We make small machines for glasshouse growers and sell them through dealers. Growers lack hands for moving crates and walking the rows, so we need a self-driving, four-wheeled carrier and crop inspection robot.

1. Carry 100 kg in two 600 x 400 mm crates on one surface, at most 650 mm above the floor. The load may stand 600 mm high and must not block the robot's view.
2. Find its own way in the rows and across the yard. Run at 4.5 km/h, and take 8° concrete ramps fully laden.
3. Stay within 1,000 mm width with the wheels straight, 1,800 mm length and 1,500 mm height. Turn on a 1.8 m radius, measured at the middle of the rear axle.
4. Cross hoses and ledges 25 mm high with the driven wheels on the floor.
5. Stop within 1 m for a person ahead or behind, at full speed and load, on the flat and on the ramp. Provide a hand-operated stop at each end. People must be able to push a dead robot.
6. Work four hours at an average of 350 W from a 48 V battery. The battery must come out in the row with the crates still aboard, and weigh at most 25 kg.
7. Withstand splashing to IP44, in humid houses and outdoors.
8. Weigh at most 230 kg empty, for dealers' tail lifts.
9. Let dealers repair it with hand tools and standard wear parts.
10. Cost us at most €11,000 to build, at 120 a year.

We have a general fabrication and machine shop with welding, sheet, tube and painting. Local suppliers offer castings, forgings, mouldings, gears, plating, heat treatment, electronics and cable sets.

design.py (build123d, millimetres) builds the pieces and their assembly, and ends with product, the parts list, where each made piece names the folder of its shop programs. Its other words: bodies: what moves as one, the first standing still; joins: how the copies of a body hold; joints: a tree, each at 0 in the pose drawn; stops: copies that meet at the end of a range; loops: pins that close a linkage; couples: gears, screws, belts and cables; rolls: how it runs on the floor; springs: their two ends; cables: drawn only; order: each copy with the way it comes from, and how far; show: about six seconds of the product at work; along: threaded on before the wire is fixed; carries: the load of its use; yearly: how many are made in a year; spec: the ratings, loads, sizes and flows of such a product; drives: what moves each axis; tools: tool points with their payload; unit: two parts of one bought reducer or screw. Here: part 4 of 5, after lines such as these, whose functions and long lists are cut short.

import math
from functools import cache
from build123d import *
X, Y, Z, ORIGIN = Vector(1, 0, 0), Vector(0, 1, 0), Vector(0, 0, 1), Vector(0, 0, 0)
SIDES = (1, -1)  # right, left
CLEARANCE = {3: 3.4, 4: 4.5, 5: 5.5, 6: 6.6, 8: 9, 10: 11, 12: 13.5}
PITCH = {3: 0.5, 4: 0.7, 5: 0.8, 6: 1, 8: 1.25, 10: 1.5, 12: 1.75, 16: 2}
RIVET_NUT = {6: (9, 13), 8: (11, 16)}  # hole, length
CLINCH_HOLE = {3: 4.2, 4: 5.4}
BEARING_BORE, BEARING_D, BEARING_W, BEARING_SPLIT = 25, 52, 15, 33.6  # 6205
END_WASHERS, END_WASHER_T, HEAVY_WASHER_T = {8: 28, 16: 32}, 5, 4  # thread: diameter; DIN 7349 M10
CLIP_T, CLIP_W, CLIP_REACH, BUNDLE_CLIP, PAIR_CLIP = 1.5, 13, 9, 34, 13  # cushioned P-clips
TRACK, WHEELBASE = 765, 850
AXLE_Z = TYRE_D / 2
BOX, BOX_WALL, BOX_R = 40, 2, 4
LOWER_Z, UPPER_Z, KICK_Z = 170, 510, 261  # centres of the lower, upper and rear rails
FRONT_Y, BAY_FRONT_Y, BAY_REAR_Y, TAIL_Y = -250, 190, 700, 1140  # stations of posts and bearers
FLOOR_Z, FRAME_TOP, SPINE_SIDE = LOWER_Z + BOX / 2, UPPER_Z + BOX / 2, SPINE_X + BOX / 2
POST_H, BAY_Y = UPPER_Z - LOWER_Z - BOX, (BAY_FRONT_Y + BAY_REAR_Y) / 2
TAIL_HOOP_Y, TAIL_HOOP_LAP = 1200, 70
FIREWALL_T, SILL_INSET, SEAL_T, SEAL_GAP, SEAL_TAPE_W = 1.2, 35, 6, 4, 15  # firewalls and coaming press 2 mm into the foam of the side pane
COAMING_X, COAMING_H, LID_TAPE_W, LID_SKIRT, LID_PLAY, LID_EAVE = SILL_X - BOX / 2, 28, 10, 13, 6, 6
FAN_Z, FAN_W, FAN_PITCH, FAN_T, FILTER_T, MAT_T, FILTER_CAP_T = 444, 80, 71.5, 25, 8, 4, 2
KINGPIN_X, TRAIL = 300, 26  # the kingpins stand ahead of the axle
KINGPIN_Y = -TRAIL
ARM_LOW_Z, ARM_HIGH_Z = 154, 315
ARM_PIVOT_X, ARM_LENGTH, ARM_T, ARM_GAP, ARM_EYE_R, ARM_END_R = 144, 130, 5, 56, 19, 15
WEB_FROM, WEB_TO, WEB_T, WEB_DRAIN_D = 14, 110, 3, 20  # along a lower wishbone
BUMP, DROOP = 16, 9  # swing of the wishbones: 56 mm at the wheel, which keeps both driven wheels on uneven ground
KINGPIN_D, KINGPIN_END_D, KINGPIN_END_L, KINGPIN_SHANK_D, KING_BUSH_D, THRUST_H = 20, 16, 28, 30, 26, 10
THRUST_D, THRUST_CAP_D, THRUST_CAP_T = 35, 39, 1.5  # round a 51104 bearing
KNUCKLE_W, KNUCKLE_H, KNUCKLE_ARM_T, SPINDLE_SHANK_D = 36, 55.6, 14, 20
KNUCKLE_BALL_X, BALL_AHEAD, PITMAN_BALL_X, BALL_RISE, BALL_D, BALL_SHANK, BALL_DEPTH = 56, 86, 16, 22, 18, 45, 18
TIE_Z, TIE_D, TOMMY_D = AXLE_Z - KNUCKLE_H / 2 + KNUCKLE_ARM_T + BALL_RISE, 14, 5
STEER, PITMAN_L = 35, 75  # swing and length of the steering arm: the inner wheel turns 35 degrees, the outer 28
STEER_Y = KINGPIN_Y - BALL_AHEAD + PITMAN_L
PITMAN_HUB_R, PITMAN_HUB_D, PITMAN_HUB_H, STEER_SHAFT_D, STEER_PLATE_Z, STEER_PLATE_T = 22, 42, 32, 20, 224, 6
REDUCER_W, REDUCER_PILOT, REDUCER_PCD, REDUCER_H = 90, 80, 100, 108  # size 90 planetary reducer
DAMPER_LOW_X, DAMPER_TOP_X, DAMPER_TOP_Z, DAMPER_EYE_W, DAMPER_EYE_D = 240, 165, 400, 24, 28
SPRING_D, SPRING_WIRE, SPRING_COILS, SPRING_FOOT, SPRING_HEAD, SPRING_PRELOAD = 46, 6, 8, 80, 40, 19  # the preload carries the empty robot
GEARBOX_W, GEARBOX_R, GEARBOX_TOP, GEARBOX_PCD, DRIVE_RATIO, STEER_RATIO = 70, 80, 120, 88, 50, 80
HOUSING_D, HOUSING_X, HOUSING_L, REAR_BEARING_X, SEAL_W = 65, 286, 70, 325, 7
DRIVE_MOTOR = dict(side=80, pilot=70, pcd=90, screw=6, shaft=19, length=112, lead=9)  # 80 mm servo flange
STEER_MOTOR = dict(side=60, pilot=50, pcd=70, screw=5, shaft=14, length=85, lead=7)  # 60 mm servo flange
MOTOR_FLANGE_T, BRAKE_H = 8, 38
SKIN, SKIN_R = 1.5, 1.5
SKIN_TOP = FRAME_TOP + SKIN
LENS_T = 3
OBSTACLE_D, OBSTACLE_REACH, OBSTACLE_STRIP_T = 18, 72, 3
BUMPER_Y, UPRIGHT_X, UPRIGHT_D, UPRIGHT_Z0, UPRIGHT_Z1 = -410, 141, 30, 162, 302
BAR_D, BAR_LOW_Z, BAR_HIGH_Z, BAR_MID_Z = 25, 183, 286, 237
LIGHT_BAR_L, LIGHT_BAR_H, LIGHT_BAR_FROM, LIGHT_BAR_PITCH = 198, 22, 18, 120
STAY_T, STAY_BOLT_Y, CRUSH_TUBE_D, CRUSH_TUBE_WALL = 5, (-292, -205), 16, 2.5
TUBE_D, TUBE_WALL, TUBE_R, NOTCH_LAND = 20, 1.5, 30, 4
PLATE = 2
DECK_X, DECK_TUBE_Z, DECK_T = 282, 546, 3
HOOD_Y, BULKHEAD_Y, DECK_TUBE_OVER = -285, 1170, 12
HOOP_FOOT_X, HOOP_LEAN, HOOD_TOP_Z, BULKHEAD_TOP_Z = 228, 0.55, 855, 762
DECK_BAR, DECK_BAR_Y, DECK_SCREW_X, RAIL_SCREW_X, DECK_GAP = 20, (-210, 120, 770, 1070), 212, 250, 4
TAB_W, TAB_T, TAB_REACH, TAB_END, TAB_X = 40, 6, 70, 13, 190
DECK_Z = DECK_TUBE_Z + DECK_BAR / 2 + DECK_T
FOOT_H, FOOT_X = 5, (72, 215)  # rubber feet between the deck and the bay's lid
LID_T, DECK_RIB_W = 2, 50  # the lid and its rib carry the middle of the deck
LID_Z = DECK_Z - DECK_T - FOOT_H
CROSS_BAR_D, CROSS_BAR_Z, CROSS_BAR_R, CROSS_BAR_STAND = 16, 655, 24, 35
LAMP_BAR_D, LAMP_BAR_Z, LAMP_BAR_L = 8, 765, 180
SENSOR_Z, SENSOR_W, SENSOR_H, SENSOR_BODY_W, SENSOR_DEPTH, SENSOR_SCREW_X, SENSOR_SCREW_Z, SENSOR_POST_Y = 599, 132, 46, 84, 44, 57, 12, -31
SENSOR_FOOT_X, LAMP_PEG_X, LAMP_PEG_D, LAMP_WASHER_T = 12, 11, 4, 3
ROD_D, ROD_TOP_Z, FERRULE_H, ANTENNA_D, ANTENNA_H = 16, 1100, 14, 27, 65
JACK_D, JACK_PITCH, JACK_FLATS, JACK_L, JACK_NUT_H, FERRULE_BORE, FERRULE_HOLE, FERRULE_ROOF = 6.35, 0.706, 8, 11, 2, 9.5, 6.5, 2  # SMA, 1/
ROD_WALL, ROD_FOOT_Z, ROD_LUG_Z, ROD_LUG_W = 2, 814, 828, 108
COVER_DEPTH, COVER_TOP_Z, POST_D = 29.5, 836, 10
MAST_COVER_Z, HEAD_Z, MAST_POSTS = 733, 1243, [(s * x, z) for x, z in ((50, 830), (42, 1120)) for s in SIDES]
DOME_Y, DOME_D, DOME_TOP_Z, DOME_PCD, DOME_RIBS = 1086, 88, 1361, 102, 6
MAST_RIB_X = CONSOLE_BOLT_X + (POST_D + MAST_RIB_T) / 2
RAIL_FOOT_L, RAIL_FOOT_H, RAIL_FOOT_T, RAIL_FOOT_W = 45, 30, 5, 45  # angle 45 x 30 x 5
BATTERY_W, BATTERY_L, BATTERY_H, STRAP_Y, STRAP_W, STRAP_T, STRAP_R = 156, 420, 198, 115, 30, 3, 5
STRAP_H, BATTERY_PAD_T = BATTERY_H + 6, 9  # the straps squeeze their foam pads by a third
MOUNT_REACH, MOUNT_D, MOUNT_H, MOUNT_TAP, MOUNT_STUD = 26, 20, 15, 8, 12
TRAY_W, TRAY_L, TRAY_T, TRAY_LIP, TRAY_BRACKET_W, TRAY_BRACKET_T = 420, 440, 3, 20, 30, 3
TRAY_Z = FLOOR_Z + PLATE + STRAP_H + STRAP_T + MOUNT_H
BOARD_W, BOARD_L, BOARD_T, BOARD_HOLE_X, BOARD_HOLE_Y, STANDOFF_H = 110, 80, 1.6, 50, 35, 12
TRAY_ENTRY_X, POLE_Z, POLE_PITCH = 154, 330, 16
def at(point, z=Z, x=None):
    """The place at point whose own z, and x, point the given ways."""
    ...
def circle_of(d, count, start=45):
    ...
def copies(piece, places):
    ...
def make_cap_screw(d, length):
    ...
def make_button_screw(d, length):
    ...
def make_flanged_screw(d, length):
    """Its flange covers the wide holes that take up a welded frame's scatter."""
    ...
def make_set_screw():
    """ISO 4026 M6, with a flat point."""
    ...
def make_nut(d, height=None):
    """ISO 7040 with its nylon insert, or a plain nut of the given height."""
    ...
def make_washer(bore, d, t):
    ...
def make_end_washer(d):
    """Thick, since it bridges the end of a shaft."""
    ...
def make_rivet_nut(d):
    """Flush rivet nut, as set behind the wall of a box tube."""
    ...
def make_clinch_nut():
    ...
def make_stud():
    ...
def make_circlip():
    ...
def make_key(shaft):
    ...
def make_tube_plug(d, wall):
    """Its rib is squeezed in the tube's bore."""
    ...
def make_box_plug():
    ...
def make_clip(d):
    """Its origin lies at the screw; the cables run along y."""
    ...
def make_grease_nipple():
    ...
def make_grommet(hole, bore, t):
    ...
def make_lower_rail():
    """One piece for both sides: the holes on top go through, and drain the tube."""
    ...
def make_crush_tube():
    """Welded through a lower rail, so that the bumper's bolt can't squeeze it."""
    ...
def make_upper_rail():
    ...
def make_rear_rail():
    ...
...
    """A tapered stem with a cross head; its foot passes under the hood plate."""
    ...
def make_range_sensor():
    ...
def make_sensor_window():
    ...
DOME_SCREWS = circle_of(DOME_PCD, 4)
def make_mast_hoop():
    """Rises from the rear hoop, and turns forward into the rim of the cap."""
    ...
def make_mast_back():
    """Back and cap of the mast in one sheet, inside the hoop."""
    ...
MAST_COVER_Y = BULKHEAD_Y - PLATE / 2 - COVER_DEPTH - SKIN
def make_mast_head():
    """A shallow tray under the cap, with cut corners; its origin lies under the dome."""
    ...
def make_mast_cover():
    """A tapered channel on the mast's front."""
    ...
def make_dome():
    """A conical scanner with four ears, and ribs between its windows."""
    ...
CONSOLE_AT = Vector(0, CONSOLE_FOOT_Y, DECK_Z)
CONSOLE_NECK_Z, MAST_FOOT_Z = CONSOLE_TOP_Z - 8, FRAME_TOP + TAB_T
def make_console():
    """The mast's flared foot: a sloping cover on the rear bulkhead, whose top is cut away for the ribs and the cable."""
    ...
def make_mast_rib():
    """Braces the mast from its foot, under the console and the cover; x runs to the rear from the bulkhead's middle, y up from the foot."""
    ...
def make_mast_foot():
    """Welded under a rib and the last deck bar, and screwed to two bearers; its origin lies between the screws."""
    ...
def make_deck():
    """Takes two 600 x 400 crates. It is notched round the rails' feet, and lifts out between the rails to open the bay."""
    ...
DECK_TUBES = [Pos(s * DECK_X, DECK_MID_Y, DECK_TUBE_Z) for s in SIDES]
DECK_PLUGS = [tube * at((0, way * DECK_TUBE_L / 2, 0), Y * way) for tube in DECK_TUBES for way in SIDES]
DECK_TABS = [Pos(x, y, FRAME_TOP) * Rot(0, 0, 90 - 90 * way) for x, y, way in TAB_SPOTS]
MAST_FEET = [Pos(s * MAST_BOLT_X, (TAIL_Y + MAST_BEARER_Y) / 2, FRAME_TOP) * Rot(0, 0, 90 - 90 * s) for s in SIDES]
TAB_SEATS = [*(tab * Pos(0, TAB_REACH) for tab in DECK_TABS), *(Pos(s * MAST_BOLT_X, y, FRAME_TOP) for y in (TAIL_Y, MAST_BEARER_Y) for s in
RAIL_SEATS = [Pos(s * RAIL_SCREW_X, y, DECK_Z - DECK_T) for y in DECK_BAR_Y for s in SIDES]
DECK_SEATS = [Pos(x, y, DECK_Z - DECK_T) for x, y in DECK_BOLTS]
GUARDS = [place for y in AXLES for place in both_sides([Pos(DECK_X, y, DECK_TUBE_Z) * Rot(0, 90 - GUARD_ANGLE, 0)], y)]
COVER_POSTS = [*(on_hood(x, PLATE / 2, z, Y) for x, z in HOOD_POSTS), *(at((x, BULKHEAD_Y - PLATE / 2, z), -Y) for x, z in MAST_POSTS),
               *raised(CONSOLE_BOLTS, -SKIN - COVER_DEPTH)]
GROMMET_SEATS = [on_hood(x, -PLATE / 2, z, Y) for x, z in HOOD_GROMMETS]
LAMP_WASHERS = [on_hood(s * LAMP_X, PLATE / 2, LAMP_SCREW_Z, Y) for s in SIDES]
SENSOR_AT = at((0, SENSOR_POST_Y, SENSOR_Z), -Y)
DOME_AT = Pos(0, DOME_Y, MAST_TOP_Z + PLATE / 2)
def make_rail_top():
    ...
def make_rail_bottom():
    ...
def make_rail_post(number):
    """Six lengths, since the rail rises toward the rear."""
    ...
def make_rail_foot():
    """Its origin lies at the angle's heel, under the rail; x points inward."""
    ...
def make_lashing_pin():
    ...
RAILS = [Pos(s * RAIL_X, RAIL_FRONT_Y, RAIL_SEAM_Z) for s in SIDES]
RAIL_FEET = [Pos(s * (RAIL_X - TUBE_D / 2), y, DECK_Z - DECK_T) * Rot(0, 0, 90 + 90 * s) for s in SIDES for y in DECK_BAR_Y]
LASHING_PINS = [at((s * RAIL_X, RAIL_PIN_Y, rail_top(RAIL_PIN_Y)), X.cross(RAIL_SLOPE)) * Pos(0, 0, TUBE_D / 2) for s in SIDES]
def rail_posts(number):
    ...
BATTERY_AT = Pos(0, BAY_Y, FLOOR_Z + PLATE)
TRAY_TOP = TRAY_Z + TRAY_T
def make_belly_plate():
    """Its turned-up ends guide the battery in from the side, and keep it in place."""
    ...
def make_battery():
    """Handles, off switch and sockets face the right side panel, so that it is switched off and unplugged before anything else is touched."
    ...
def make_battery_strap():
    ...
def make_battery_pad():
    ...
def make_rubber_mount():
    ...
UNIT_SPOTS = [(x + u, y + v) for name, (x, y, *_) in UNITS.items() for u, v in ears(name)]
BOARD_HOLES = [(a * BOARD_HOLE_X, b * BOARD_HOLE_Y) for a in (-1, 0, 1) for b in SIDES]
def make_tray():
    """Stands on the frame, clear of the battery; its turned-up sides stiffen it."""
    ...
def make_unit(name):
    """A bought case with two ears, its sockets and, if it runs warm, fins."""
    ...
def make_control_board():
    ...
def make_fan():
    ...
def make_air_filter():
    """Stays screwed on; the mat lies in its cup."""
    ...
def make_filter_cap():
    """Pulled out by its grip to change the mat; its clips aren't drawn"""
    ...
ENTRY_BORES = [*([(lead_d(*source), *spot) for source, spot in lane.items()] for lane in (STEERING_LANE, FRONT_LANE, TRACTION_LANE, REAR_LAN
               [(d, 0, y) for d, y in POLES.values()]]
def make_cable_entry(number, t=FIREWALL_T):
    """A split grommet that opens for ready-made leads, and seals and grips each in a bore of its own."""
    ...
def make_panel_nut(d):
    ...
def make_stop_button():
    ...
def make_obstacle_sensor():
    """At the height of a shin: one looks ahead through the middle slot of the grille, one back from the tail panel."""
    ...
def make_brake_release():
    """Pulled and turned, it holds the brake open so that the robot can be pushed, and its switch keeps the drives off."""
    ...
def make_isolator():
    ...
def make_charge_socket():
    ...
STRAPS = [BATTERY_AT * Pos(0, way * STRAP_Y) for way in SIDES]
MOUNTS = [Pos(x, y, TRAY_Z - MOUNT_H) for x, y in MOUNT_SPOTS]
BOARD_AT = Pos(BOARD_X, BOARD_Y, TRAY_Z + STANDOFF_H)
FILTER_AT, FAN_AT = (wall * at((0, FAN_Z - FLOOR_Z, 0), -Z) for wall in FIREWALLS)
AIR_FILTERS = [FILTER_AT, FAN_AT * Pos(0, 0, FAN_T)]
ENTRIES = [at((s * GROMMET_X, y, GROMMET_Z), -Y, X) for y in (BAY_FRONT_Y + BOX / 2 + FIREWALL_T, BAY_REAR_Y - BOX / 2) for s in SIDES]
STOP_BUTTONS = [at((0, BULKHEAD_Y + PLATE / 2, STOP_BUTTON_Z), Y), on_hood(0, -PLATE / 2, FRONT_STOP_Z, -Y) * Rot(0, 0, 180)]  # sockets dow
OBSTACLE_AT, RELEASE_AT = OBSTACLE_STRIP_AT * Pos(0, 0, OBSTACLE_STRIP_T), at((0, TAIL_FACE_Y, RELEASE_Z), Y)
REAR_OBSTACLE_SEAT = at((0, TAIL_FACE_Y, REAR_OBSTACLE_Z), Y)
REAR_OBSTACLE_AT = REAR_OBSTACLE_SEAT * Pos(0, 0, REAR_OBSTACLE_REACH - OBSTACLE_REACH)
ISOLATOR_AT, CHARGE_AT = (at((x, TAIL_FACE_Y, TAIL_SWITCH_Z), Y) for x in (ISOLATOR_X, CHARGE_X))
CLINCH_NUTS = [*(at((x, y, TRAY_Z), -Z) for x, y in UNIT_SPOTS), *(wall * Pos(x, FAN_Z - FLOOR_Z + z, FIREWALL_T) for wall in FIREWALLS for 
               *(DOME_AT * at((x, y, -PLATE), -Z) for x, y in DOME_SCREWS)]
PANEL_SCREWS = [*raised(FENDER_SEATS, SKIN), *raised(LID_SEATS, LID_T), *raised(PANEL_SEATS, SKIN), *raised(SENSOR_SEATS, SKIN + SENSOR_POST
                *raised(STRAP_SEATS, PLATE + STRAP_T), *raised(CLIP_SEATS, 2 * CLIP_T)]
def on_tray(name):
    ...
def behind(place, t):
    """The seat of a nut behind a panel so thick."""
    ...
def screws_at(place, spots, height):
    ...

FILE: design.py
# ================================================================ assembly
if __name__ == "__main__":
    assembly = Compound(children=[
        *copies(make_lower_rail(), LOWER_RAILS),  # Lower rail
        *copies(make_crush_tube(), STAY_NUTS),  # Crush tube
        *copies(make_upper_rail(), UPPER_RAILS),  # Upper rail
        *copies(make_rear_rail(), REAR_RAILS),  # Rear rail
        *copies(make_tower_rail(), TOWER_RAILS),  # Tower rail
        Pos(0, FRONT_Y, UPPER_Z) * make_front_bearer(),  # Front bearer-1
        *copies(make_bearer(), BEARERS),  # Bearer
        *copies(make_cross_tube(), CROSS_TUBES),  # Cross tube
        *copies(make_post(), POSTS),  # Post
        *copies(make_rear_post(), REAR_POSTS),  # Rear post
        *copies(make_tower(), TOWERS),  # Tower
        *copies(make_pivot_bracket(), PIVOT_BRACKETS),  # Pivot bracket
        *copies(make_damper_bracket(), DAMPER_BRACKETS),  # Damper bracket
        Pos(0, STEER_Y, STEER_PLATE_Z) * make_steering_plate(),  # Steering plate-1
        *copies(make_axle_pad(), AXLE_PADS),  # Axle pad
        *copies(make_firewall(), FIREWALLS),  # Firewall
        *copies(make_coaming(), COAMINGS),  # Coaming
        *copies(make_tray_bracket(), TRAY_BRACKETS),  # Tray bracket
        Pos(0, TAIL_HOOP_Y, KICK_Z - (BOX + TUBE_D) / 2) * make_tail_hoop(),  # Tail hoop-1
        OBSTACLE_STRIP_AT * make_obstacle_strip(),  # Obstacle sensor strip-1
        ENTRIES[0] * make_cable_entry(1),  # Cable entry A-1
        ENTRIES[1] * make_cable_entry(2),  # Cable entry B-1
        ENTRIES[2] * make_cable_entry(3),  # Cable entry C-1
        ENTRIES[3] * make_cable_entry(4),  # Cable entry D-1
        Pos(TRAY_ENTRY_X, BAY_Y, TRAY_Z) * make_cable_entry(5, TRAY_T),  # Cable entry E-1
        *copies(make_box_plug(), RAIL_PLUGS),  # Rail plug
        *copies(make_clip(BUNDLE_CLIP), CLIP_SEATS[:2]),  # Harness clip
        CLIP_SEATS[2] * make_clip(PAIR_CLIP),  # Cable clip-1
        *copies(make_grommet(HOOD_GROMMET_D, LAMP_SOCKET[0], PLATE), GROMMET_SEATS[:2]),  # Hood grommet
        GROMMET_SEATS[2] * make_grommet(HOOD_GROMMET_D, SENSOR_SOCKET[0], PLATE),  # Sensor grommet-1
        *copies(make_rivet_nut(6), ALL_SEATS),  # Rivet nut M6
        *copies(make_rivet_nut(8), TAB_SEATS + RAIL_SEATS + DECK_SEATS),  # Rivet nut M8

        *copies(make_tyre(), WHEELS),  # Tyre
        *copies(make_rim(), WHEELS),  # Rim
        *copies(make_front_hub(), HUBS[:2]),  # Front hub
        *copies(make_rear_hub(), HUBS[2:]),  # Rear hub
        *copies(make_hub_cap(), on_axle(HUB_END_X, 0)),  # Hub cap
        *copies(make_cap_screw(12, 35), WHEEL_STUDS_AT),  # Wheel stud, thread lock
        *copies(make_nut(12), WHEEL_NUTS),  # Wheel nut
        *copies(make_washer(BEARING_BORE, BEARING_SPLIT, BEARING_W), BEARINGS),  # Bearing inner ring
        *copies(make_washer(BEARING_SPLIT + 0.2, BEARING_D, BEARING_W), BEARINGS),  # Bearing outer ring
        *copies(make_bearing_spacer(), SPACERS),  # Bearing spacer
        *copies(make_circlip(), on_axle(REAR_BEARING_X + BEARING_W, WHEELBASE)),  # Circlip
        *copies(make_end_washer(16), AXLE_WASHERS),  # Axle washer
        *copies(make_nut(16), AXLE_NUTS),  # Axle nut

        *copies(make_wishbone_plate(), WISHBONE_PLATES),  # Wishbone plate
        *copies(make_wishbone_web(), front_corners([Pos(ARM_PIVOT_X, 0, ARM_LOW_Z - ARM_END_R - WEB_T)])),  # Wishbone web
        *copies(make_pivot_tube(), PIVOT_TUBES),  # Pivot tube
        *copies(make_pivot_bush(), ARM_BUSHES + TRUNNION_BUSHES),  # Pivot bush
        *copies(make_inner_sleeve(), INNER_SLEEVES),  # Inner sleeve
        *copies(make_outer_sleeve(), OUTER_SLEEVES),  # Outer sleeve
        *copies(make_cap_screw(10, 100), pivot_ends(INNER_PIVOTS, -1)),  # Inner pivot bolt
        *copies(make_cap_screw(10, 80), pivot_ends(OUTER_PIVOTS + DAMPER_PIVOTS, -1)),  # Pivot bolt
        *copies(make_nut(10), pivot_ends(INNER_PIVOTS + OUTER_PIVOTS + DAMPER_PIVOTS, 1)),  # Pivot nut
        *copies(make_trunnion(), TRUNNIONS),  # Trunnion
        *copies(make_set_screw(), SET_SCREWS),  # Trunnion set screw, thread lock
        *copies(make_kingpin(), KINGPINS),  # Kingpin
        *copies(make_kingpin_bush(), KINGPIN_BUSHES),  # Kingpin bush
        *copies(make_washer(KINGPIN_D + 1, THRUST_D, THRUST_H / 2), front_corners([Pos(KINGPIN_X, 0, THRUST_Z)])),  # Thrust bearing lower ring
        *copies(make_washer(KINGPIN_D, THRUST_D, THRUST_H / 2), front_corners([Pos(KINGPIN_X, 0, THRUST_Z + THRUST_H / 2)])),  # Thrust bearing upper ring
        *copies(make_thrust_cap(), front_corners([Pos(KINGPIN_X, 0, THRUST_Z + THRUST_H)])),  # Thrust cap
        *copies(make_grease_nipple(), [at((s * KINGPIN_X, KINGPIN_Y - KNUCKLE_W / 2, AXLE_Z), -Y) for s in SIDES]),  # Grease nipple
        *copies(make_washer(10.5, 25, HEAVY_WASHER_T), KINGPIN_WASHERS),  # Kingpin washer
        *copies(make_cap_screw(10, 25), raised(KINGPIN_WASHERS, HEAVY_WASHER_T)),  # Kingpin screw, thread lock
        Pos(KINGPIN_X, KINGPIN_Y, KNUCKLE_Z) * make_right_knuckle(),  # Right knuckle-1
        Pos(-KINGPIN_X, KINGPIN_Y, KNUCKLE_Z) * make_left_knuckle(),  # Left knuckle-1
        *copies(make_spindle(), on_axle(SPINDLE_X, 0)),  # Spindle
        *copies(make_strike_bar(), front_corners([at((DAMPER_LOW_X, 0, ARM_HIGH_Z), Y)])),  # Strike bar
        *copies(make_buffer_post(), BUFFER_POSTS),  # Buffer post
        *copies(make_damper_body(), front_corners(DAMPER_EYES[1:])),  # Damper body
        *copies(make_damper_rod(), front_corners(DAMPER_EYES[:1])),  # Damper rod
        *copies(make_damper_spring(), front_corners(raised(DAMPER_EYES[:1], SPRING_FOOT))),  # Damper spring
        *copies(make_damper_spacer(), DAMPER_SPACERS),  # Damper spacer

        STEER_AT * make_reducer_case(),  # Reducer case-1
        STEER_AT * make_reducer_output(),  # Reducer output-1
        STEER_MOTOR_AT * make_reducer_input(),  # Reducer input-1
        STEER_MOTOR_AT * make_steering_stator(),  # Steering stator-1
        STEER_MOTOR_AT * make_steering_rotor(),  # Steering rotor-1
        STEER_ENCODER_AT * make_encoder(),  # Steering encoder-1
        *copies(make_cap_screw(6, 16), screws_at(STEER_AT, circle_of(REDUCER_PCD, 4), 10)),  # Reducer screw, thread lock
        *copies(make_cap_screw(5, 20), screws_at(STEER_MOTOR_AT, circle_of(STEER_MOTOR["pcd"], 4), MOTOR_FLANGE_T)),  # Steering motor screw, thread lock
        Pos(0, STEER_Y, PITMAN_Z) * make_steering_arm(),  # Steering arm-1
        at((0, STEER_Y, PITMAN_Z), -Z) * make_end_washer(8),  # Steering arm washer-1
        at((0, STEER_Y, PITMAN_Z - END_WASHER_T), -Z) * make_cap_screw(8, 20),  # Steering arm screw, thread lock-1
        *copies(make_buffer(), BUMP_BUFFERS),  # Buffer
        *copies(make_stop_pad(), STOP_PADS),  # Steering stop
        *copies(make_ball_stud(), BALLS[::2]),  # Inner ball stud
        *copies(make_ball_socket(), BALLS[::2]),  # Inner ball socket
        *copies(make_ball_stud(), BALLS[1::2]),  # Outer ball stud
        *copies(make_ball_socket(), BALLS[1::2]),  # Outer ball socket
        *copies(make_nut(10), raised(BALLS, BALL_RISE + KNUCKLE_ARM_T)),  # Ball stud nut
        *copies(make_tie_rod(), TIE_RODS),  # Tie rod
        *copies(make_nut(12, 6), LOCKNUTS[::2]),  # Inner locknut
        *copies(make_nut(12, 6), LOCKNUTS[1::2]),  # Outer locknut

        GEARBOX_AT * make_gearbox_case(),  # Gearbox case-1
        *copies(make_gearbox_output(), on_axle(0, WHEELBASE)),  # Gearbox output
        DRIVE_MOTOR_AT * make_gearbox_input(),  # Gearbox input-1
        DRIVE_MOTOR_AT * make_drive_stator(),  # Drive stator-1
        DRIVE_MOTOR_AT * make_drive_rotor(),  # Drive rotor-1
        BRAKE_AT * make_drive_brake(),  # Drive brake-1
        DRIVE_ENCODER_AT * make_encoder(),  # Drive encoder-1
        *copies(make_cap_screw(6, 20), screws_at(DRIVE_MOTOR_AT, circle_of(DRIVE_MOTOR["pcd"], 4), MOTOR_FLANGE_T)),  # Drive motor screw, thread lock
        *copies(make_axle_tube(), on_axle(AXLE_TUBE_X, WHEELBASE)),  # Axle tube
        *copies(make_axle_saddle(), AXLE_SADDLES),  # Axle saddle
        *copies(make_axle_flange(), on_axle(GEARBOX_W / 2, WHEELBASE)),  # Axle flange
        *copies(make_bearing_housing(), on_axle(HOUSING_X, WHEELBASE)),  # Bearing housing
        *copies(make_lip_seal(), LIP_SEALS),  # Lip seal
        *copies(make_half_shaft(), HALF_SHAFTS),  # Half shaft
        *copies(make_key(BEARING_BORE), raised(HALF_SHAFTS, SHAFT_KEY_Z)),  # Hub key
        *copies(make_cap_screw(8, 20), FLANGE_SCREWS),  # Flange screw, thread lock
        *copies(make_cap_screw(10, 25), PAD_BOLTS_AT),  # Axle bolt
        *copies(make_nut(10), PAD_NUTS),  # Axle bolt nut

        Pos(NOSE_AT) * make_nose(),  # Nose-1
        *copies(make_cheek_lens(), behind_cheeks(SKIN + LENS_T / 2)),  # Cheek lens
        *copies(make_cheek_lamp(), CHEEK_LAMPS),  # Cheek lamp
        *copies(make_fender(), FENDERS),  # Fender
        Pos(0, BAY_Y, LID_Z) * make_bay_lid(),  # Bay lid-1
        Pos(0, BAY_Y, LID_Z - LID_T) * make_lid_seal(),  # Lid seal-1
        *copies(make_side_panel(), SIDE_PANELS),  # Side panel
        *copies(make_bay_seal(), BAY_SEALS),  # Bay seal
        *copies(make_rear_side_panel(), REAR_SIDE_PANELS),  # Rear side panel
        Pos(0, TAIL_FACE_Y, KICK_Z) * make_tail_panel(),  # Tail panel-1
        *copies(make_flanged_screw(6, 16), PANEL_SCREWS),  # Panel screw, thread lock

        *copies(make_bumper_upright(), UPRIGHTS),  # Bumper upright
        *copies(make_bumper_bar(), [Pos(0, BUMPER_Y, z) for z in (BAR_LOW_Z, BAR_HIGH_Z)]),  # Bumper bar
        *copies(make_bumper_loop(), in_loops(0, 0, BAR_LOW_Z)),  # Bumper loop
        *copies(make_bumper_mid_bar(), in_loops(0, 0, BAR_MID_Z)),  # Bumper mid bar
        at((0, BUMPER_Y, BAR_LOW_Z + LOOP_H / 2), -Y) * make_bumper_plate(),  # Bumper plate-1
        *copies(make_bumper_stay(), [at((s * (SPINE_SIDE + STAY_T / 2), BUMPER_Y, BAR_LOW_Z), X) for s in SIDES]),  # Bumper stay
        *copies(make_light_bar_strip(), raised(LIGHT_BARS, -PLATE / 2)),  # Light bar strip
        *copies(make_light_bar(), LIGHT_BARS),  # Light bar
        *copies(make_button_screw(4, 10), LIGHT_BAR_SCREWS),  # Light bar screw, nylon patch
        *copies(make_tube_plug(UPRIGHT_D, BOX_WALL), UPRIGHT_PLUGS),  # Upright plug
        *copies(make_cap_screw(10, 60), STAY_BOLTS),  # Bumper bolt
        *copies(make_nut(10), STAY_NUTS),  # Bumper nut

        *copies(make_deck_tube(), DECK_TUBES),  # Deck tube
        *copies(make_tube_plug(TUBE_D, TUBE_WALL), DECK_PLUGS),  # Deck tube plug
        *copies(make_deck_bar(), [Pos(0, y, DECK_TUBE_Z) for y in DECK_BAR_Y]),  # Deck bar
        *copies(make_deck_tab(), DECK_TABS),  # Deck tab
        *copies(make_side_guard(), GUARDS),  # Side guard
        HOOD_AT * make_front_hoop(),  # Front hoop-1
        on_hood(0, 0, DECK_TUBE_Z, -Y) * make_hood_plate(),  # Hood plate-1
        on_hood(0, 0, CROSS_BAR_Z) * make_cross_bar(),  # Cross bar-1
        on_hood(0, -(PLATE + LAMP_BAR_D) / 2, LAMP_BAR_Z) * make_lamp_bar(),  # Lamp bar-1
        on_hood(0, PLATE / 2, DECK_Z) * make_hood_cover(),  # Hood cover-1
        *copies(make_cover_post(), COVER_POSTS),  # Cover post
        *copies(make_button_screw(5, 10), raised(COVER_POSTS, COVER_DEPTH + SKIN)),  # Cover screw, thread lock
        Pos(0, ROD_Y, ROD_FOOT_Z) * make_antenna_rod(),  # Antenna rod-1
        on_hood(0, PLATE / 2, ROD_LUG_Z) * make_rod_lug(),  # Rod lug-1
        Pos(0, ROD_Y, ROD_TOP_Z) * make_ferrule(),  # Ferrule-1

        JACK_AT * make_antenna_jack(),  # Antenna jack-1
        JACK_AT * Pos(0, 0, FERRULE_ROOF) * make_jack_nut(),  # Antenna jack nut-1
        Pos(0, ROD_Y, ROD_TOP_Z + FERRULE_H) * make_antenna(),  # Antenna-1
        *copies(make_headlamp(), HEADLAMPS),  # Headlamp
        *copies(make_headlamp_lens(), HEADLAMPS),  # Headlamp lens
        *copies(make_headlamp_bolt(), [lamp * LAMP_BOLT for lamp in HEADLAMPS]),  # Headlamp bolt
        *copies(make_washer(CLEARANCE[8], 28, LAMP_WASHER_T), LAMP_WASHERS),  # Headlamp washer
        *copies(make_button_screw(8, 16), raised(LAMP_WASHERS, LAMP_WASHER_T)),  # Headlamp screw, thread lock
        Pos(0, SENSOR_POST_Y, SKIN_TOP) * make_sensor_post(),  # Sensor post-1
        SENSOR_AT * make_range_sensor(),  # Range sensor-1
        SENSOR_AT * Pos(0, -2, SENSOR_DEPTH - 3) * make_sensor_window(),  # Sensor window-1
        *copies(make_cap_screw(4, 6), [SENSOR_AT * screw for screw in SENSOR_LID_SCREWS]),  # Sensor lid screw
        *copies(make_button_screw(4, 10), screws_at(SENSOR_AT, SENSOR_SCREWS, 4)),  # Sensor screw, thread lock
        Pos(0, BULKHEAD_Y, DECK_TUBE_Z) * make_rear_hoop(),  # Rear hoop-1
        at((0, BULKHEAD_Y, DECK_TUBE_Z), -Y) * make_bulkhead_plate(),  # Bulkhead plate-1
        Pos(CONSOLE_AT) * make_console(),  # Console-1
        *copies(make_mast_rib(), [at((s * MAST_RIB_X, BULKHEAD_Y, MAST_FOOT_Z), X) for s in SIDES]),  # Mast rib
        *copies(make_mast_foot(), MAST_FEET),  # Mast foot
        Pos(0, BULKHEAD_Y, BULKHEAD_TOP_Z) * make_mast_hoop(),  # Mast hoop-1
        Pos(0, BULKHEAD_Y, BULKHEAD_TOP_Z) * make_mast_back(),  # Mast back-1
        Pos(0, DOME_Y, HEAD_Z) * make_mast_head(),  # Mast head-1
        Pos(0, MAST_COVER_Y, MAST_COVER_Z) * make_mast_cover(),  # Mast cover-1
        DOME_AT * make_dome(),  # Dome scanner-1
        *copies(make_button_screw(4, 10), screws_at(DOME_AT, DOME_SCREWS, 3)),  # Dome screw, nylon patch
        Pos(0, DECK_MID_Y, DECK_Z - DECK_T) * make_deck(),  # Deck-1
        Pos(0, BAY_Y, LID_Z - LID_T - DECK_BAR / 2) * make_deck_rib(),  # Deck rib-1
        *copies(make_rubber_foot(), [Pos(s * x, BAY_Y, DECK_Z - DECK_T) for s in SIDES for x in FOOT_X]),  # Rubber foot
        *copies(make_flanged_screw(8, 20), raised(TAB_SEATS, TAB_T) + raised(RAIL_SEATS, RAIL_FOOT_T) + raised(DECK_SEATS, DECK_T)),  # Deck screw, thread lock

        *copies(make_rail_bottom(), RAILS),  # Rail bottom
        *copies(make_rail_top(), RAILS),  # Rail top
        *copies(make_rail_post(1), rail_posts(1)),  # Rail post A
        *copies(make_rail_post(2), rail_posts(2)),  # Rail post B
        *copies(make_rail_post(3), rail_posts(3)),  # Rail post C
        *copies(make_rail_post(4), rail_posts(4)),  # Rail post D
        *copies(make_rail_post(5), rail_posts(5)),  # Rail post E
        *copies(make_rail_post(6), rail_posts(6)),  # Rail post F
        *copies(make_rail_foot(), RAIL_FEET),  # Rail foot
        *copies(make_lashing_pin(), LASHING_PINS),  # Lashing pin

        Pos(0, BAY_Y, FLOOR_Z) * make_belly_plate(),  # Belly plate-1
        BATTERY_AT * make_battery(),  # Battery-1
        *copies(make_battery_strap(), STRAPS),  # Battery strap
        *copies(make_battery_pad(), raised(STRAPS, STRAP_H)),  # Battery pad
        *copies(make_stud(), raised(MOUNTS, -TRAY_BRACKET_T)),  # Mount stud
        *copies(make_rubber_mount(), MOUNTS),  # Rubber mount
        Pos(0, BAY_Y, TRAY_Z) * make_tray(),  # Tray-1
        *copies(make_nut(6), raised(MOUNTS, MOUNT_H + TRAY_T)),  # Tray nut
        *copies(make_clinch_nut(), CLINCH_NUTS),  # Clinch nut
        on_tray("Traction driver") * make_unit("Traction driver"),  # Traction driver-1
        on_tray("Steering driver") * make_unit("Steering driver"),  # Steering driver-1
        on_tray("Contactor") * make_unit("Contactor"),  # Contactor-1
        on_tray("Fuse block") * make_unit("Fuse block"),  # Fuse block-1
        on_tray("Converter") * make_unit("Converter"),  # Converter-1
        on_tray("Computer") * make_unit("Computer"),  # Computer-1
        on_tray("Safety relay") * make_unit("Safety relay"),  # Safety relay-1
        on_tray("Inertial sensor") * make_unit("Inertial sensor"),  # Inertial sensor-1
        on_tray("Receiver") * make_unit("Receiver"),  # Receiver-1
        on_tray("Braking resistor") * make_unit("Braking resistor"),  # Braking resistor-1
        *copies(make_button_screw(4, 10), screws_at(Pos(), UNIT_SPOTS, TRAY_TOP + 3)),  # Unit screw, thread lock
        BOARD_AT * make_control_board(),  # Control board-1
        *copies(make_washer(3, CLINCH_HOLE[3], STANDOFF_H), screws_at(BOARD_AT, BOARD_HOLES, -STANDOFF_H)),  # Standoff
        *copies(make_cap_screw(3, 8), screws_at(BOARD_AT, BOARD_HOLES, BOARD_T)),  # Board screw, thread lock
        FAN_AT * make_fan(),  # Fan-1
        *copies(make_air_filter(), AIR_FILTERS),  # Air filter
        *copies(make_washer(0, FAN_W - 2, MAT_T), raised(AIR_FILTERS, FILTER_T - FILTER_CAP_T - MAT_T)),  # Filter mat
        *copies(make_filter_cap(), raised(AIR_FILTERS, FILTER_T - FILTER_CAP_T)),  # Filter cap
        *copies(make_cap_screw(4, 40), screws_at(FAN_AT, FAN_SCREWS, FAN_T + FILTER_T)),  # Fan screw, nylon patch
        *copies(make_cap_screw(4, 12), screws_at(FILTER_AT, FAN_SCREWS, FILTER_T)),  # Filter screw, nylon patch
        *copies(make_stop_button(), STOP_BUTTONS),  # Stop button
        *copies(make_panel_nut(22), [behind(button, PLATE) for button in STOP_BUTTONS]),  # Stop button nut
        *copies(make_obstacle_sensor(), [OBSTACLE_AT, REAR_OBSTACLE_AT]),  # Obstacle sensor
        *copies(make_panel_nut(OBSTACLE_D), [OBSTACLE_AT, behind(OBSTACLE_AT, OBSTACLE_STRIP_T), REAR_OBSTACLE_SEAT, behind(REAR_OBSTACLE_SEAT, SKIN)]),  # Obstacle sensor nut
        RELEASE_AT * make_brake_release(),  # Brake release-1
        behind(RELEASE_AT, SKIN) * make_panel_nut(22),  # Brake release nut-1
        ISOLATOR_AT * make_isolator(),  # Isolator-1
        behind(ISOLATOR_AT, SKIN) * make_panel_nut(ISOLATOR_THREAD),  # Isolator nut-1
        CHARGE_AT * make_charge_socket(),  # Charge socket-1
        behind(CHARGE_AT, SKIN) * make_panel_nut(CHARGE_THREAD),  # Charge socket nut-1
    ])


# ================================================================ product
def named(piece, *numbers):
    return [f"{piece}-{k}" for number in numbers for k in ([number] if isinstance(number, int) else number)]


def upto(first, last):
    return range(first, last + 1)


def xyz(v):
    return [round(c, 3) + 0 for c in Vector(v)]


def made(material, finish, *names, **more):
    return {name: {"folder": name.lower().replace(" ", "_"), "material": material, "finish": finish, **more} for name in names}


def bought(what, finish, material, grams=None, threads=(), **more):
    return {"bought": what, "finish": finish, "material": material, **({"grams": grams} if grams else {}), **({"threads": list(threads)} if threads else {}), **more}


def thread(d, start, way, length, male=False, pitch=None):
    return {"male": male, "d": d, "pitch": pitch or PITCH[d], "from": xyz(start), "to": xyz(Vector(start) + Vector(way) * length)}


def motor_threads(z, pcd, screw, **_):
    return [thread(screw, (x, y, z), -Z, 14) for x, y in circle_of(pcd, 4)]


S235, S355, DC01, C45, ALUMINIUM = "mild steel S235", "structural steel S355", "steel DC01", "steel C45", "aluminium 5052-H32"
ORANGE, BLACK, ZINC, CASE = "#f57c00 paint", "#1d232a paint", "zinc steel", "#26282b plastic"
WHEEL = "solid rubber tyre 400 x 135 on steel rim, 4 x M12 on PCD 100"
FILTER = "fan guard with filter mat and clip-in cap, 80 mm, IP44"
DAMPER = f"coil-over damper, {DAMPER_L:.0f} mm between eyes, spring 26 N/mm, free length {SPRING_L + SPRING_PRELOAD:.0f} mm"
BALL_JOINTS = {"Inner": "angle ball joint M12 left-hand, with M10 stud", "Outer": "angle ball joint M12, with M10 stud"}
REDUCER = "planetary reducer 80:1, size 90"
GEARBOX = "bevel-helical gearbox 50:1 with limited-slip differential (plates preloaded to 60 N m) and splined outputs, oil filled"
DRIVE = "brushless servo motor 48 V 1000 W 3000 rpm 3.2 N m, IP65, with Hall sensors, encoder and 8 N m spring brake with release lever"
SERVO = "servo motor 48 V 400 W 3000 rpm 1.27 N m, IP65, with multi-turn absolute encoder that needs no battery"
HEADLAMP, SENSOR = "LED headlamp 12 V 10 W, 90 mm, with lead", "solid-state range sensor 12 V 6 W, with lead"
STOP, ISOLATOR, CHARGE = "emergency stop button 22 mm, two channels", "battery isolator switch 48 V 100 A", "charge socket 58 V 10 A with cap"
OBSTACLE = "ultrasonic safety sensor 12 V 2 W, M18, two channels, PL d, range 2 m"
RELEASE, JACK = "latching pull handle with Bowden cable and interlock switch", "SMA bulkhead jack on a coaxial lead"
RAIL_POSTS, CABLE_ENTRIES = [f"Rail post {letter}" for letter in "ABCDEF"], [f"Cable entry {letter}" for letter in "ABCDE"]

PIECES = {
    **made(S235, BLACK, "Lower rail", "Upper rail", "Rear rail", "Tower rail", "Front bearer", "Bearer", "Cross tube", "Post", "Rear post", "Tower", "Pivot bracket",
           "Damper bracket", "Steering plate", "Axle pad", "Axle tube", "Axle flange", "Bumper upright", "Bumper bar", "Bumper loop", "Bumper mid bar",
           "Bumper plate", "Bumper stay", "Light bar strip", "Sensor post", "Rail bottom", "Rail top", *RAIL_POSTS, "Lashing pin", "Battery strap",
           "Strike bar", "Buffer post", "Crush tube", "Axle saddle", "Tail hoop", "Obstacle sensor strip", "Tray bracket", "Steering stop"),
    **made(S355, BLACK, "Pivot tube", "Wishbone plate", "Wishbone web", "Bearing housing", "Rail foot"),
    **made(DC01, BLACK, "Firewall", "Coaming", "Nose"),
    **made(ALUMINIUM, BLACK, "Fender", "Side panel", "Rear side panel", "Tail panel", "Belly plate", "Bay lid"),
    **made(S235, ORANGE, "Deck tube", "Deck bar", "Deck tab", "Side guard", "Front hoop", "Rear hoop", "Cross bar", "Lamp bar", "Cover post", "Antenna rod",
           "Mast hoop", "Mast foot", "Hood plate"),
    **made(S355, ORANGE, "Mast rib"),
    **made("aluminium 6063-T6", BLACK, "Deck rib"),
    **made(DC01, ORANGE, "Rod lug", "Bulkhead plate", "Mast back", "Mast head"),
    **made(ALUMINIUM, ORANGE, "Deck", "Hood cover", "Console", "Mast cover"),
    **made(ALUMINIUM, "aluminium", "Tray"),
    **made(C45, ZINC, "Front hub", "Rear hub", "Trunnion", "Right knuckle", "Left knuckle", "Steering arm", "Tie rod", "Axle washer", "Steering arm washer"),
    **made("alloy steel 42CrMo4", ZINC, "Kingpin", "Spindle", "Half shaft"),  # from quenched and tempered bar
    **made("stainless steel 304", "stainless steel", "Inner sleeve", "Outer sleeve", "Damper spacer", "Bearing spacer", "Thrust cap", "Ferrule"),
    "Kingpin bush": bought("flanged bronze bush 20 x 26 x 20, flange 32 x 3", "bronze", "phosphor bronze"),
    **made("acrylic", "#dfe6ea plastic", "Cheek lens"),
    **made("FR4", "green", "Control board"),
    **{name: {"bought": size, **({} if "BEARING" in size else {"finish": ZINC})} for size, names in {
        "ISO4762 M12x35": ["Wheel stud, thread lock"], "ISO7040 M12": ["Wheel nut"], "BEARING 6205": ["Bearing inner ring", "Bearing outer ring"],
        "ISO7040 M16": ["Axle nut"], "ISO4762 M10x100": ["Inner pivot bolt"], "ISO4762 M10x80": ["Pivot bolt"],
        "ISO7040 M10": ["Pivot nut", "Ball stud nut", "Axle bolt nut", "Bumper nut"], "ISO4762 M10x25": ["Kingpin screw, thread lock", "Axle bolt"],
        "ISO4762 M6x16": ["Reducer screw, thread lock"], "ISO4026 M6x8": ["Trunnion set screw, thread lock"],
        "ISO4762 M5x20": ["Steering motor screw, thread lock"], "ISO4762 M8x20": ["Steering arm screw, thread lock", "Flange screw, thread lock"],
        "ISO7380 M8x16": ["Headlamp screw, thread lock"],
        "ISO4035 M12": ["Outer locknut"], "ISO4762 M6x20": ["Drive motor screw, thread lock"],
        "ISO7380 M4x10": ["Light bar screw, nylon patch", "Sensor screw, thread lock", "Dome screw, nylon patch", "Unit screw, thread lock"], "ISO4762 M10x60": ["Bumper bolt"],
        "ISO7380 M5x10": ["Cover screw, thread lock"],
        "STUD M6x10": ["Mount stud"], "ISO7040 M6": ["Tray nut"], "CLINCH M4": ["Clinch nut"],
        "STANDOFF M3x12": ["Standoff"],
        "ISO4762 M3x8": ["Board screw, thread lock"], "ISO4762 M4x40": ["Fan screw, nylon patch"], "ISO4762 M4x12": ["Filter screw, nylon patch"]}.items() for name in names},
    **{f"Rivet nut M{d}": bought(f"flush knurled rivet nut M{d}", ZINC, "steel", threads=[thread(d, ORIGIN, -Z, length)], set=True) for d, (_, length) in RIVET_NUT.items()},
    **{f"{name} screw, thread lock": bought(f"flanged button head screw M{d} x {length}, class 10.9", ZINC, "steel", threads=[thread(d, ORIGIN, -Z, length, True)])
       for name, d, length in (("Panel", 6, 16), ("Deck", 8, 20))},
    **{name: bought(f"split grommet for {len(bores)} cables, for a 50 mm hole", "black rubber", "rubber EPDM") for name, bores in zip(CABLE_ENTRIES, ENTRY_BORES)},
    "Harness clip": bought(f"cushioned P-clip {BUNDLE_CLIP} mm", ZINC, "steel", 18),
    "Cable clip": bought(f"cushioned P-clip {PAIR_CLIP} mm", ZINC, "steel", 8),
    "Rail plug": bought("ribbed tube plug 40 x 40", "#1d232a plastic", "TPE"),
    "Bay seal": bought(f"self-adhesive closed-cell EPDM foam tape {SEAL_TAPE_W} x {SEAL_T}", "black rubber", "foam"),
    "Lid seal": bought(f"self-adhesive closed-cell EPDM foam tape {LID_TAPE_W} x {SEAL_T}", "black rubber", "foam"),
    "Pivot bush": bought("self-lubricating flanged plain bush ISO 3547 18 x 20 x 17, fibre-reinforced polymer", "#3a3d40 plastic", "PA66-GF30"),
    "Rubber foot": {"bought": "FOOT 16x5"},
    "Grease nipple": bought("grease nipple DIN 71412 A, M6", ZINC, "steel", threads=[thread(6, ORIGIN, -Z, 5.5, True)]),
    "Headlamp washer": bought("wide washer ISO 7094 M8", ZINC, "steel"),
    **{f"{name} grommet": bought(f"split grommet for a {d} mm lead and a {HOOD_GROMMET_D} mm hole", "black rubber", "rubber EPDM")
       for name, (d, _) in (("Hood", LAMP_SOCKET), ("Sensor", SENSOR_SOCKET))},
    "Tyre": bought(WHEEL, "#4d4d4b rubber", "rubber NR", 7400),
    "Rim": bought(WHEEL, BLACK, "steel"),
    "Hub cap": bought("ribbed hub cap 52 mm", "#1d232a plastic", "TPU"),
    "Circlip": bought("circlip DIN 472 52 x 2", "blackened steel", "spring steel", flexible=True),
    "Thrust bearing lower ring": bought("thrust ball bearing 51104", "steel", "steel"),
    "Thrust bearing upper ring": bought("thrust ball bearing 51104", "steel", "steel"),
    "Damper body": bought(DAMPER, "#2a2f36 paint", "steel", 380),
    "Damper rod": bought(DAMPER, "chrome", "steel", 260),
    "Damper spring": bought(DAMPER, "#1f7fb0 paint", "spring steel"),
    "Reducer case": bought(REDUCER, "black paint", "aluminium", 2000, motor_threads(REDUCER_H, **STEER_MOTOR)),
    "Reducer output": bought(REDUCER, "steel", "steel", 1300, [thread(8, (0, 0, PITMAN_Z + 1 - STEER_Z), Z, 20)]),
    "Reducer input": bought(REDUCER, "steel", "steel", 160),
    "Steering stator": bought(SERVO, "black paint", "aluminium", 950),
    "Steering rotor": bought(SERVO, "steel", "steel", 380),
    "Steering encoder": bought(SERVO, CASE, "PBT", 90),
    "Kingpin washer": bought("heavy washer DIN 7349 M10", ZINC, "steel"),
    "Buffer": bought("rubber buffer 20 x 48 with M8 stud", "black rubber", "rubber NR", 24, [thread(8, ORIGIN, Z, 18, True)]),
    # the inner sockets and their locknuts have left-hand threads, which are listed without their hand
    **{f"{end} ball stud": bought(joint, ZINC, "steel", threads=[thread(10, (0, 0, BALL_RISE + 8), Z, 20, True)]) for end, joint in BALL_JOINTS.items()},
    **{f"{end} ball socket": bought(joint, ZINC, "steel", threads=[thread(12, (BALL_SHANK, 0, 0), -X, BALL_DEPTH + 8)]) for end, joint in BALL_JOINTS.items()},
    "Inner locknut": bought("thin nut M12 left-hand", ZINC, "steel", threads=[thread(12, ORIGIN, Z, 6)]),
    "Gearbox case": bought(GEARBOX, "#30343a paint", "aluminium", 3200, [*motor_threads(GEARBOX_TOP, **DRIVE_MOTOR),
                                                                       *(thread(8, (s * GEARBOX_W / 2, y, z), X * -s, 14) for s in SIDES for y, z in GEARBOX_BOLTS)]),
    "Gearbox output": bought(GEARBOX, "steel", "steel", 1300),
    "Gearbox input": bought(GEARBOX, "steel", "steel", 250),
    "Drive stator": bought(DRIVE, "black paint", "aluminium", 2300),
    "Drive rotor": bought(DRIVE, "steel", "steel", 1100),
    "Drive brake": bought(DRIVE, ZINC, "steel", 900),
    "Drive encoder": bought(DRIVE, CASE, "PBT", 90),
    "Lip seal": bought("shaft seal 32 x 52 x 7", "black rubber", "rubber NBR"),
    "Hub key": bought("parallel key DIN 6885 A 8 x 7 x 45", "steel", "steel"),
    "Cheek lamp": bought("LED panel 12 V 2 W", "white plastic", "PC", 25),
    "Light bar": bought("LED light bar 12 V 4 W", "#d5dedb plastic", "PC", 110, [thread(4, (s * LIGHT_BAR_PITCH / 2, 0, 0), Z, 10) for s in SIDES]),
    "Upright plug": bought("ribbed tube plug 30", "#1d232a plastic", "TPE"),
    "Deck tube plug": bought("ribbed tube plug 20", "#f57c00 plastic", "TPE"),
    "Antenna": bought("helical satellite and radio antenna with SMA plug, sealed base", CASE, "ASA", 25,
                      [thread(JACK_D, (0, 0, JACK_NUT_H + 0.5), Z, JACK_L - JACK_NUT_H - 0.5, pitch=JACK_PITCH)]),
    "Antenna jack": bought(JACK, "brass", "brass", threads=[thread(JACK_D, ORIGIN, Z, JACK_L, True, JACK_PITCH)]),
    "Antenna jack nut": bought(JACK, "brass", "brass", threads=[thread(JACK_D, ORIGIN, Z, JACK_NUT_H, pitch=JACK_PITCH)]),
    "Headlamp": bought(HEADLAMP, BLACK, "aluminium", 320, [thread(8, LAMP_FOOT.position, -LAMP_FOOT.z_axis.direction, 12)]),
    "Headlamp lens": bought(HEADLAMP, "#c9cac6 plastic", "PC", 40),
    "Headlamp bolt": bought(HEADLAMP, "stainless steel", "stainless steel"),
    "Range sensor": bought(SENSOR, "#15171a paint", "aluminium", 230),
    "Sensor lid screw": bought(SENSOR, "stainless steel", "stainless steel"),
    "Sensor window": bought(SENSOR, "#1c7ca8 plastic", "PC", 8),
    "Dome scanner": bought("360 degree laser scanner 12 V 6 W", "#3d4a5c plastic", "PC", 270),
    "Battery": bought("lithium iron phosphate battery 48 V 40 Ah, with protection board, thermistor, 80 A fuse, off switch and two handles", "#24456b paint", "steel", 19000),
    "Battery pad": bought(f"self-adhesive closed-cell EPDM foam strip {STRAP_W} x {BATTERY_PAD_T}", "black rubber", "foam"),
    "Rubber mount": bought("rubber mount 20 x 15, M6 female and male", "black rubber", "rubber NR", 15,
                           [thread(6, ORIGIN, Z, MOUNT_TAP), thread(6, (0, 0, MOUNT_H), Z, MOUNT_STUD, True)]),
    "Traction driver": bought("servo driver 48 V 30 A, 60 A peak, CAN, with two-channel safe torque off, brake output and braking chopper", "aluminium", "aluminium", 750),
    "Steering driver": bought("servo driver 48 V 12 A, 30 A peak, CAN, with two-channel safe torque off", "aluminium", "aluminium", 330),
    "Braking resistor": bought("braking resistor 2.2 ohm, 2 kJ, in an aluminium case", "aluminium", "aluminium", 120),
    "Contactor": bought("main contactor 48 V 100 A with precharge and mirror contact, 12 V coil", CASE, "PA6", 380),
    "Fuse block": bought("fuse block 58 V with minus bar, and fuses of 60, 15 and 10 A", CASE, "PA6", 110),
    "Converter": bought("DC converter 48 V to 12 V 120 W", "aluminium", "aluminium", 320),
    "Computer": bought("fanless industrial computer 12 V 25 W", "#3a3f46 paint", "aluminium", 1000),
    "Safety relay": bought("safety relay 12 V, five two-channel inputs, four guided outputs, contactor monitoring", "#e8c21a plastic", "PA6", 280),
    "Inertial sensor": bought("nine-axis inertial sensor 5 V", "#b3261e paint", "aluminium", 60),
    "Receiver": bought("satellite receiver and radio on one antenna port, 12 V 3 W", "#3a3f46 paint", "aluminium", 200),
    "Fan": bought("fan 12 V 2 W, 80 mm", CASE, "PBT", 85),
    "Air filter": bought(FILTER, CASE, "PA6", 30),
    "Filter cap": bought(FILTER, CASE, "PA6", 6),
    "Filter mat": bought(FILTER, "#70757a rubber", "foam", 2),
    "Stop button": bought(STOP, "#d3201b plastic", "PA6", 70, [thread(22, ORIGIN, -Z, 12, True, 1)]),
    "Stop button nut": bought(STOP, CASE, "PA6", threads=[thread(22, ORIGIN, Z, 5, pitch=1)]),
    "Obstacle sensor": bought(OBSTACLE, CASE, "PBT", 60, [thread(OBSTACLE_D, (0, 0, -20), Z, OBSTACLE_REACH + 20, True, 1)]),
    "Obstacle sensor nut": bought(OBSTACLE, CASE, "PBT", threads=[thread(OBSTACLE_D, ORIGIN, Z, 5, pitch=1)]),
    "Brake release": bought(RELEASE, "#e8c21a plastic", "PA6", 160, [thread(22, ORIGIN, -Z, 45, True, 1)]),
    "Brake release nut": bought(RELEASE, CASE, "PA6", threads=[thread(22, ORIGIN, Z, 5, pitch=1)]),
    "Isolator": bought(ISOLATOR, "#b3261e plastic", "PA6", 140, [thread(ISOLATOR_THREAD, ORIGIN, -Z, 12, True, 1.5)]),
    "Isolator nut": bought(ISOLATOR, CASE, "PA6", threads=[thread(ISOLATOR_THREAD, ORIGIN, Z, 5, pitch=1.5)]),
    "Charge socket": bought(CHARGE, CASE, "PA6", 60, [thread(CHARGE_THREAD, ORIGIN, -Z, 12, True, 1.5)]),
    "Charge socket nut": bought(CHARGE, CASE, "PA6", threads=[thread(CHARGE_THREAD, ORIGIN, Z, 5, pitch=1.5)]),
}


def wheel_parts(k):
    return [*named("Tyre", k), *named("Rim", k), *named("Wheel stud, thread lock", upto(4 * k - 3, 4 * k)), *named("Wheel nut", upto(4 * k - 3, 4 * k))]


def wishbone_parts(k):
    pair = (2 * k - 1, 2 * k)
    return [*named("Wishbone plate", pair), *named("Pivot tube", k), *named("Pivot bush", pair), *named("Outer sleeve", k), *named("Pivot bolt", k),
            *named("Pivot nut", 4 + k)]


HANDS = (("right", 1, 1), ("left", 2, -1))  # name, number of its copies, sign of x
BODIES = {"frame": [], "steering arm": ["Reducer output-1", "Steering arm-1", "Steering arm washer-1", "Steering arm screw, thread lock-1",
                                        *named("Inner ball stud", 1, 2), *named("Ball stud nut", 1, 3)],
          "steering rotor": ["Steering rotor-1", "Reducer input-1"], "drive rotor": ["Drive rotor-1", "Gearbox input-1"]}
JOINTS = [{"name": "steering", "type": "hinge", "on": "frame", "moves": "steering arm", "at": [0, STEER_Y, STEER_Z], "axis": [0, 0, 1], "range": [-STEER, STEER]},
          {"name": "steering rotor", "type": "hinge", "on": "frame", "moves": "steering rotor", "at": xyz(STEER_MOTOR_AT.position), "axis": [0, 0, 1]},
          {"name": "drive rotor", "type": "hinge", "on": "frame", "moves": "drive rotor", "at": xyz(DRIVE_MOTOR_AT.position), "axis": [0, 0, 1]}]
LOOPS, STOPS, SPRINGS = [], [], []
for hand, k, s in HANDS:
    pair, spot = (2 * k - 1, 2 * k), lambda x, z, y=KINGPIN_Y: xyz((s * x, y, z))
    BODIES |= {
        f"{hand} lower wishbone": [*wishbone_parts(2 * k - 1), *named("Damper spacer", 4 * k - 3, 4 * k - 2), *named("Pivot bolt", 3 + 2 * k),
                                   *named("Pivot nut", 7 + 2 * k), *named("Wishbone web", k)],
        f"{hand} upper wishbone": [*wishbone_parts(2 * k), *named("Strike bar", k)],
        f"{hand} king post": [*named("Kingpin", k), *named("Trunnion", pair), *named("Pivot bush", upto(5 + 4 * k, 8 + 4 * k)), *named("Kingpin washer", pair),
                              *named("Kingpin screw, thread lock", pair), *named("Thrust bearing upper ring", k), *named("Thrust cap", k),
                              *named("Trunnion set screw, thread lock", pair)],
        f"{hand} knuckle": [f"{hand.title()} knuckle-1", *named("Kingpin bush", pair), *named("Thrust bearing lower ring", k), *named("Spindle", k),
                            *named("Grease nipple", k), *named("Axle washer", k, 4 + k),
                            *named("Axle nut", k, 4 + k), *named("Bearing inner ring", k, 2 + k), *named("Bearing spacer", k), *named("Outer ball stud", k),
                            *named("Ball stud nut", 2 * k)],
        f"{hand} front wheel": [*wheel_parts(k), *named("Front hub", k), *named("Bearing outer ring", k, 2 + k), *named("Lip seal", k), *named("Hub cap", k)],
        f"{hand} damper": [*named("Damper body", k), *named("Damper spring", k)],
        f"{hand} damper rod": named("Damper rod", k),
        f"{hand} tie rod": [*named("Tie rod", k), *(f"{end} {piece}-{k}" for end in BALL_JOINTS for piece in ("ball socket", "locknut"))],
        f"{hand} rear wheel": [*wheel_parts(2 + k), *named("Rear hub", k), *named("Half shaft", k), *named("Gearbox output", k), *named("Hub key", k),
                               *named("Bearing inner ring", 4 + k), *named("Bearing spacer", 2 + k), *named("Axle washer", 2 + k), *named("Axle nut", 2 + k)],
    }
    along, strut = [0, -s, 0], xyz((s * DAMPER_WAY.X, 0, DAMPER_WAY.Z))
    # the links of the loops only swing with the suspension and the steering, and are listed without ranges of their own
    JOINTS += [
        {"name": f"{hand} suspension", "type": "hinge", "on": "frame", "moves": f"{hand} lower wishbone", "at": spot(ARM_PIVOT_X, ARM_LOW_Z), "axis": along,
         "range": [-DROOP, BUMP]},
        {"name": f"{hand} upper wishbone", "type": "hinge", "on": "frame", "moves": f"{hand} upper wishbone", "at": spot(ARM_PIVOT_X, ARM_HIGH_Z), "axis": along},
        {"name": f"{hand} trunnion", "type": "hinge", "on": f"{hand} lower wishbone", "moves": f"{hand} king post", "at": spot(ARM_END_X, ARM_LOW_Z), "axis": along},
        {"name": f"{hand} kingpin", "type": "hinge", "on": f"{hand} king post", "moves": f"{hand} knuckle", "at": spot(KINGPIN_X, AXLE_Z), "axis": [0, 0, 1]},
        {"name": f"{hand} front wheel", "type": "hinge", "on": f"{hand} knuckle", "moves": f"{hand} front wheel", "at": spot(TRACK / 2, AXLE_Z, 0),
         "axis": [1, 0, 0]},
        {"name": f"{hand} damper eye", "type": "hinge", "on": "frame", "moves": f"{hand} damper", "at": spot(DAMPER_TOP_X, DAMPER_TOP_Z), "axis": along},
        {"name": f"{hand} damper", "type": "slide", "on": f"{hand} damper", "moves": f"{hand} damper rod", "at": spot(DAMPER_LOW_X, ARM_LOW_Z), "axis": strut},
        {"name": f"{hand} tie rod", "type": "ball", "on": "steering arm", "moves": f"{hand} tie rod", "at": spot(PITMAN_BALL_X, TIE_Z, BALL_Y), "axis": [0, 0, 1]},
        {"name": f"{hand} rear wheel", "type": "hinge", "on": "frame", "moves": f"{hand} rear wheel", "at": spot(REAR_BEARING_X, AXLE_Z, WHEELBASE),
         "axis": [1, 0, 0]},
    ]
    LOOPS += [{"between": [f"{hand} upper wishbone", f"{hand} king post"], "at": spot(ARM_END_X, ARM_HIGH_Z), "axis": along},
              {"between": [f"{hand} damper rod", f"{hand} lower wishbone"], "at": spot(DAMPER_LOW_X, ARM_LOW_Z), "axis": along},
              {"between": [f"{hand} tie rod", f"{hand} knuckle"], "type": "ball", "at": spot(KINGPIN_X + KNUCKLE_BALL_X, TIE_Z, BALL_Y), "axis": [0, 0, 1]}]
    STOPS += [{"joint": f"{hand} suspension", "at": -DROOP, "between": [f"Damper rod-{k}", f"Damper body-{k}"]},
              {"joint": f"{hand} suspension", "at": BUMP, "between": [f"Strike bar-{k}", f"Buffer post-{k}"]}]
    foot, head = DAMPER_LOW + DAMPER_WAY * SPRING_FOOT, DAMPER_TOP - DAMPER_WAY * SPRING_HEAD
    SPRINGS += [{"copy": f"Damper spring-{k}", "from": [f"{hand} damper", spot(head.X, head.Z)], "to": [f"{hand} damper rod", spot(foot.X, foot.Z)]}]


def joined(how, firsts, seconds):
    """Joins pair by pair; a single second is joined to every first."""
    return [[a, b, how] for a, b in zip(firsts, seconds * len(firsts) if len(seconds) == 1 else seconds, strict=True)]


def welded(*sets):
    """Each set welds every copy of its first list to every copy of its second."""
    return [[a, b, "weld"] for firsts, seconds in sets for a in firsts for b in seconds]


M6_HOSTS = [*named("Upper rail", [1] * 3, [2] * 3) * 2, *named("Upper rail", 1, 1, 2, 2),
            *(host for k in (1, 2) for host in (*named("Lower rail", [k] * 3), *named("Upper rail", [k] * 3))), *named("Upper rail", [1] * 3, [2] * 3),
            *named("Rear rail", [1] * 3, [2] * 3), *named("Rear post", 1, 1, 2, 2), *named("Front bearer", 1, 1), *named("Post", 1, 2),
            *named("Front bearer", 1, 1), *named("Lower rail", 1, 2, 1, 2), "Tower-2", "Upper rail-2", "Cross tube-1"]
M8_HOSTS = [*named("Tower rail", 1, 2), *named("Bearer", 1, 1, 2, 2, [3] * 4, 4, 4), *named("Deck bar", 1, 1, 2, 2, 3, 3, 4, 4) * 2]
TRAY_NUTS = len(UNIT_SPOTS)
JOINS = [
    # MIG fillet welds on the frame, wishbones, axle tubes and bumper; TIG on the thin tube and sheet
    *welded((named("Cross tube", 1, 2, 3), named("Lower rail", 1, 2)), (named("Cross tube", 4), named("Rear rail", 1, 2)),
            (["Front bearer-1", *named("Bearer", upto(1, 4))], named("Upper rail", 1, 2)), (["Front bearer-1"], [*named("Post", 1, 2), *named("Tower rail", 1, 2)]),
            (["Bearer-1"], [*named("Post", 3, 4), *named("Tower rail", 1, 2)]), (["Bearer-2"], named("Post", 5, 6)), (["Bearer-3"], named("Rear post", 1, 2)),
            (["Steering plate-1"], named("Tower", 1, 2)), (["Firewall-1"], [*named("Post", 3, 4), "Bearer-1", "Cross tube-2"]),
            (["Firewall-2"], [*named("Post", 5, 6), "Bearer-2", "Cross tube-3"]), (named("Firewall", 1, 2), named("Coaming", 1, 2)),
            (["Tail hoop-1"], named("Rear rail", 1, 2)), (["Obstacle sensor strip-1"], named("Post", 1, 2)), (["Deck rib-1"], ["Bay lid-1"])),

    *(join for _, k, _ in HANDS for join in welded(
        (named("Lower rail", k), [*named("Post", k, 2 + k, 4 + k), *named("Tower", k), *named("Pivot bracket", 2 * k - 1), *named("Crush tube", 2 * k - 1, 2 * k)]),
        (named("Tower", k), [*named("Tower rail", k), *named("Pivot bracket", 2 * k), *named("Damper bracket", k)]),
        (named("Upper rail", k), [*named("Buffer post", k), *named("Coaming", k)]), (named("Firewall", k), named("Tray bracket", 2 * k - 1, 2 * k)),
        (named("Wishbone web", k), named("Wishbone plate", 4 * k - 3, 4 * k - 2)), (named("Strike bar", k), named("Wishbone plate", 4 * k - 1, 4 * k)),
        (named("Rear rail", k), [*named("Post", 4 + k), *named("Rear post", k), *named("Axle pad", k)]),
        (named("Axle tube", k), [*named("Axle flange", k), *named("Bearing housing", k)]),
        (named("Axle saddle", 2 * k - 1, 2 * k), [*named("Axle tube", k), *named("Axle pad", 2 + k)]),
        (named("Bumper upright", k), [*named("Bumper bar", 1, 2), *named("Bumper loop", k), *named("Bumper mid bar", k)]),
        (named("Bumper loop", k), [*named("Bumper mid bar", k), *named("Light bar strip", k)]), (named("Bumper stay", k), named("Bumper bar", 1, 2)),
        (named("Deck tube", k), [*named("Deck bar", upto(1, 4)), "Front hoop-1", "Rear hoop-1", *named("Side guard", k, 2 + k)]),
        ([f"{post}-{k}" for post in RAIL_POSTS], [*named("Rail bottom", k), *named("Rail top", k)]),
        (named("Rail bottom", k), [*named("Rail top", k), *named("Rail foot", upto(4 * k - 3, 4 * k))]), (named("Rail top", k), named("Lashing pin", k)),
        (named("Mast rib", k), ["Bulkhead plate-1", "Rear hoop-1", "Mast back-1", *named("Mast foot", k), *named("Cover post", 8 + k, 10 + k)]),
        (named("Mast foot", k), ["Deck bar-4"]))),
    *joined("weld", named("Wishbone plate", upto(1, 8)), named("Pivot tube", 1, 1, 2, 2, 3, 3, 4, 4)),
    *joined("weld", named("Steering stop", 1, 2), named("Lower rail", 1, 2)),
    *joined("weld", named("Deck tab", upto(1, 8)), named("Deck bar", 1, 1, 2, 2, 3, 3, 4, 4)),
    *welded((["Bumper plate-1"], named("Bumper bar", 1, 2)), (["Front hoop-1"], ["Hood plate-1", "Cross bar-1"]),
            (["Hood plate-1"], ["Lamp bar-1", *named("Cover post", upto(1, 4)), "Rod lug-1"]), (["Antenna rod-1"], ["Rod lug-1", "Front hoop-1"]),
            (["Rear hoop-1"], ["Bulkhead plate-1", "Mast hoop-1"]), (["Mast back-1"], ["Mast hoop-1", "Mast head-1", *named("Cover post", upto(5, 8))])),
    *joined("crimp", named("Rivet nut M6", upto(1, len(M6_HOSTS))), M6_HOSTS),
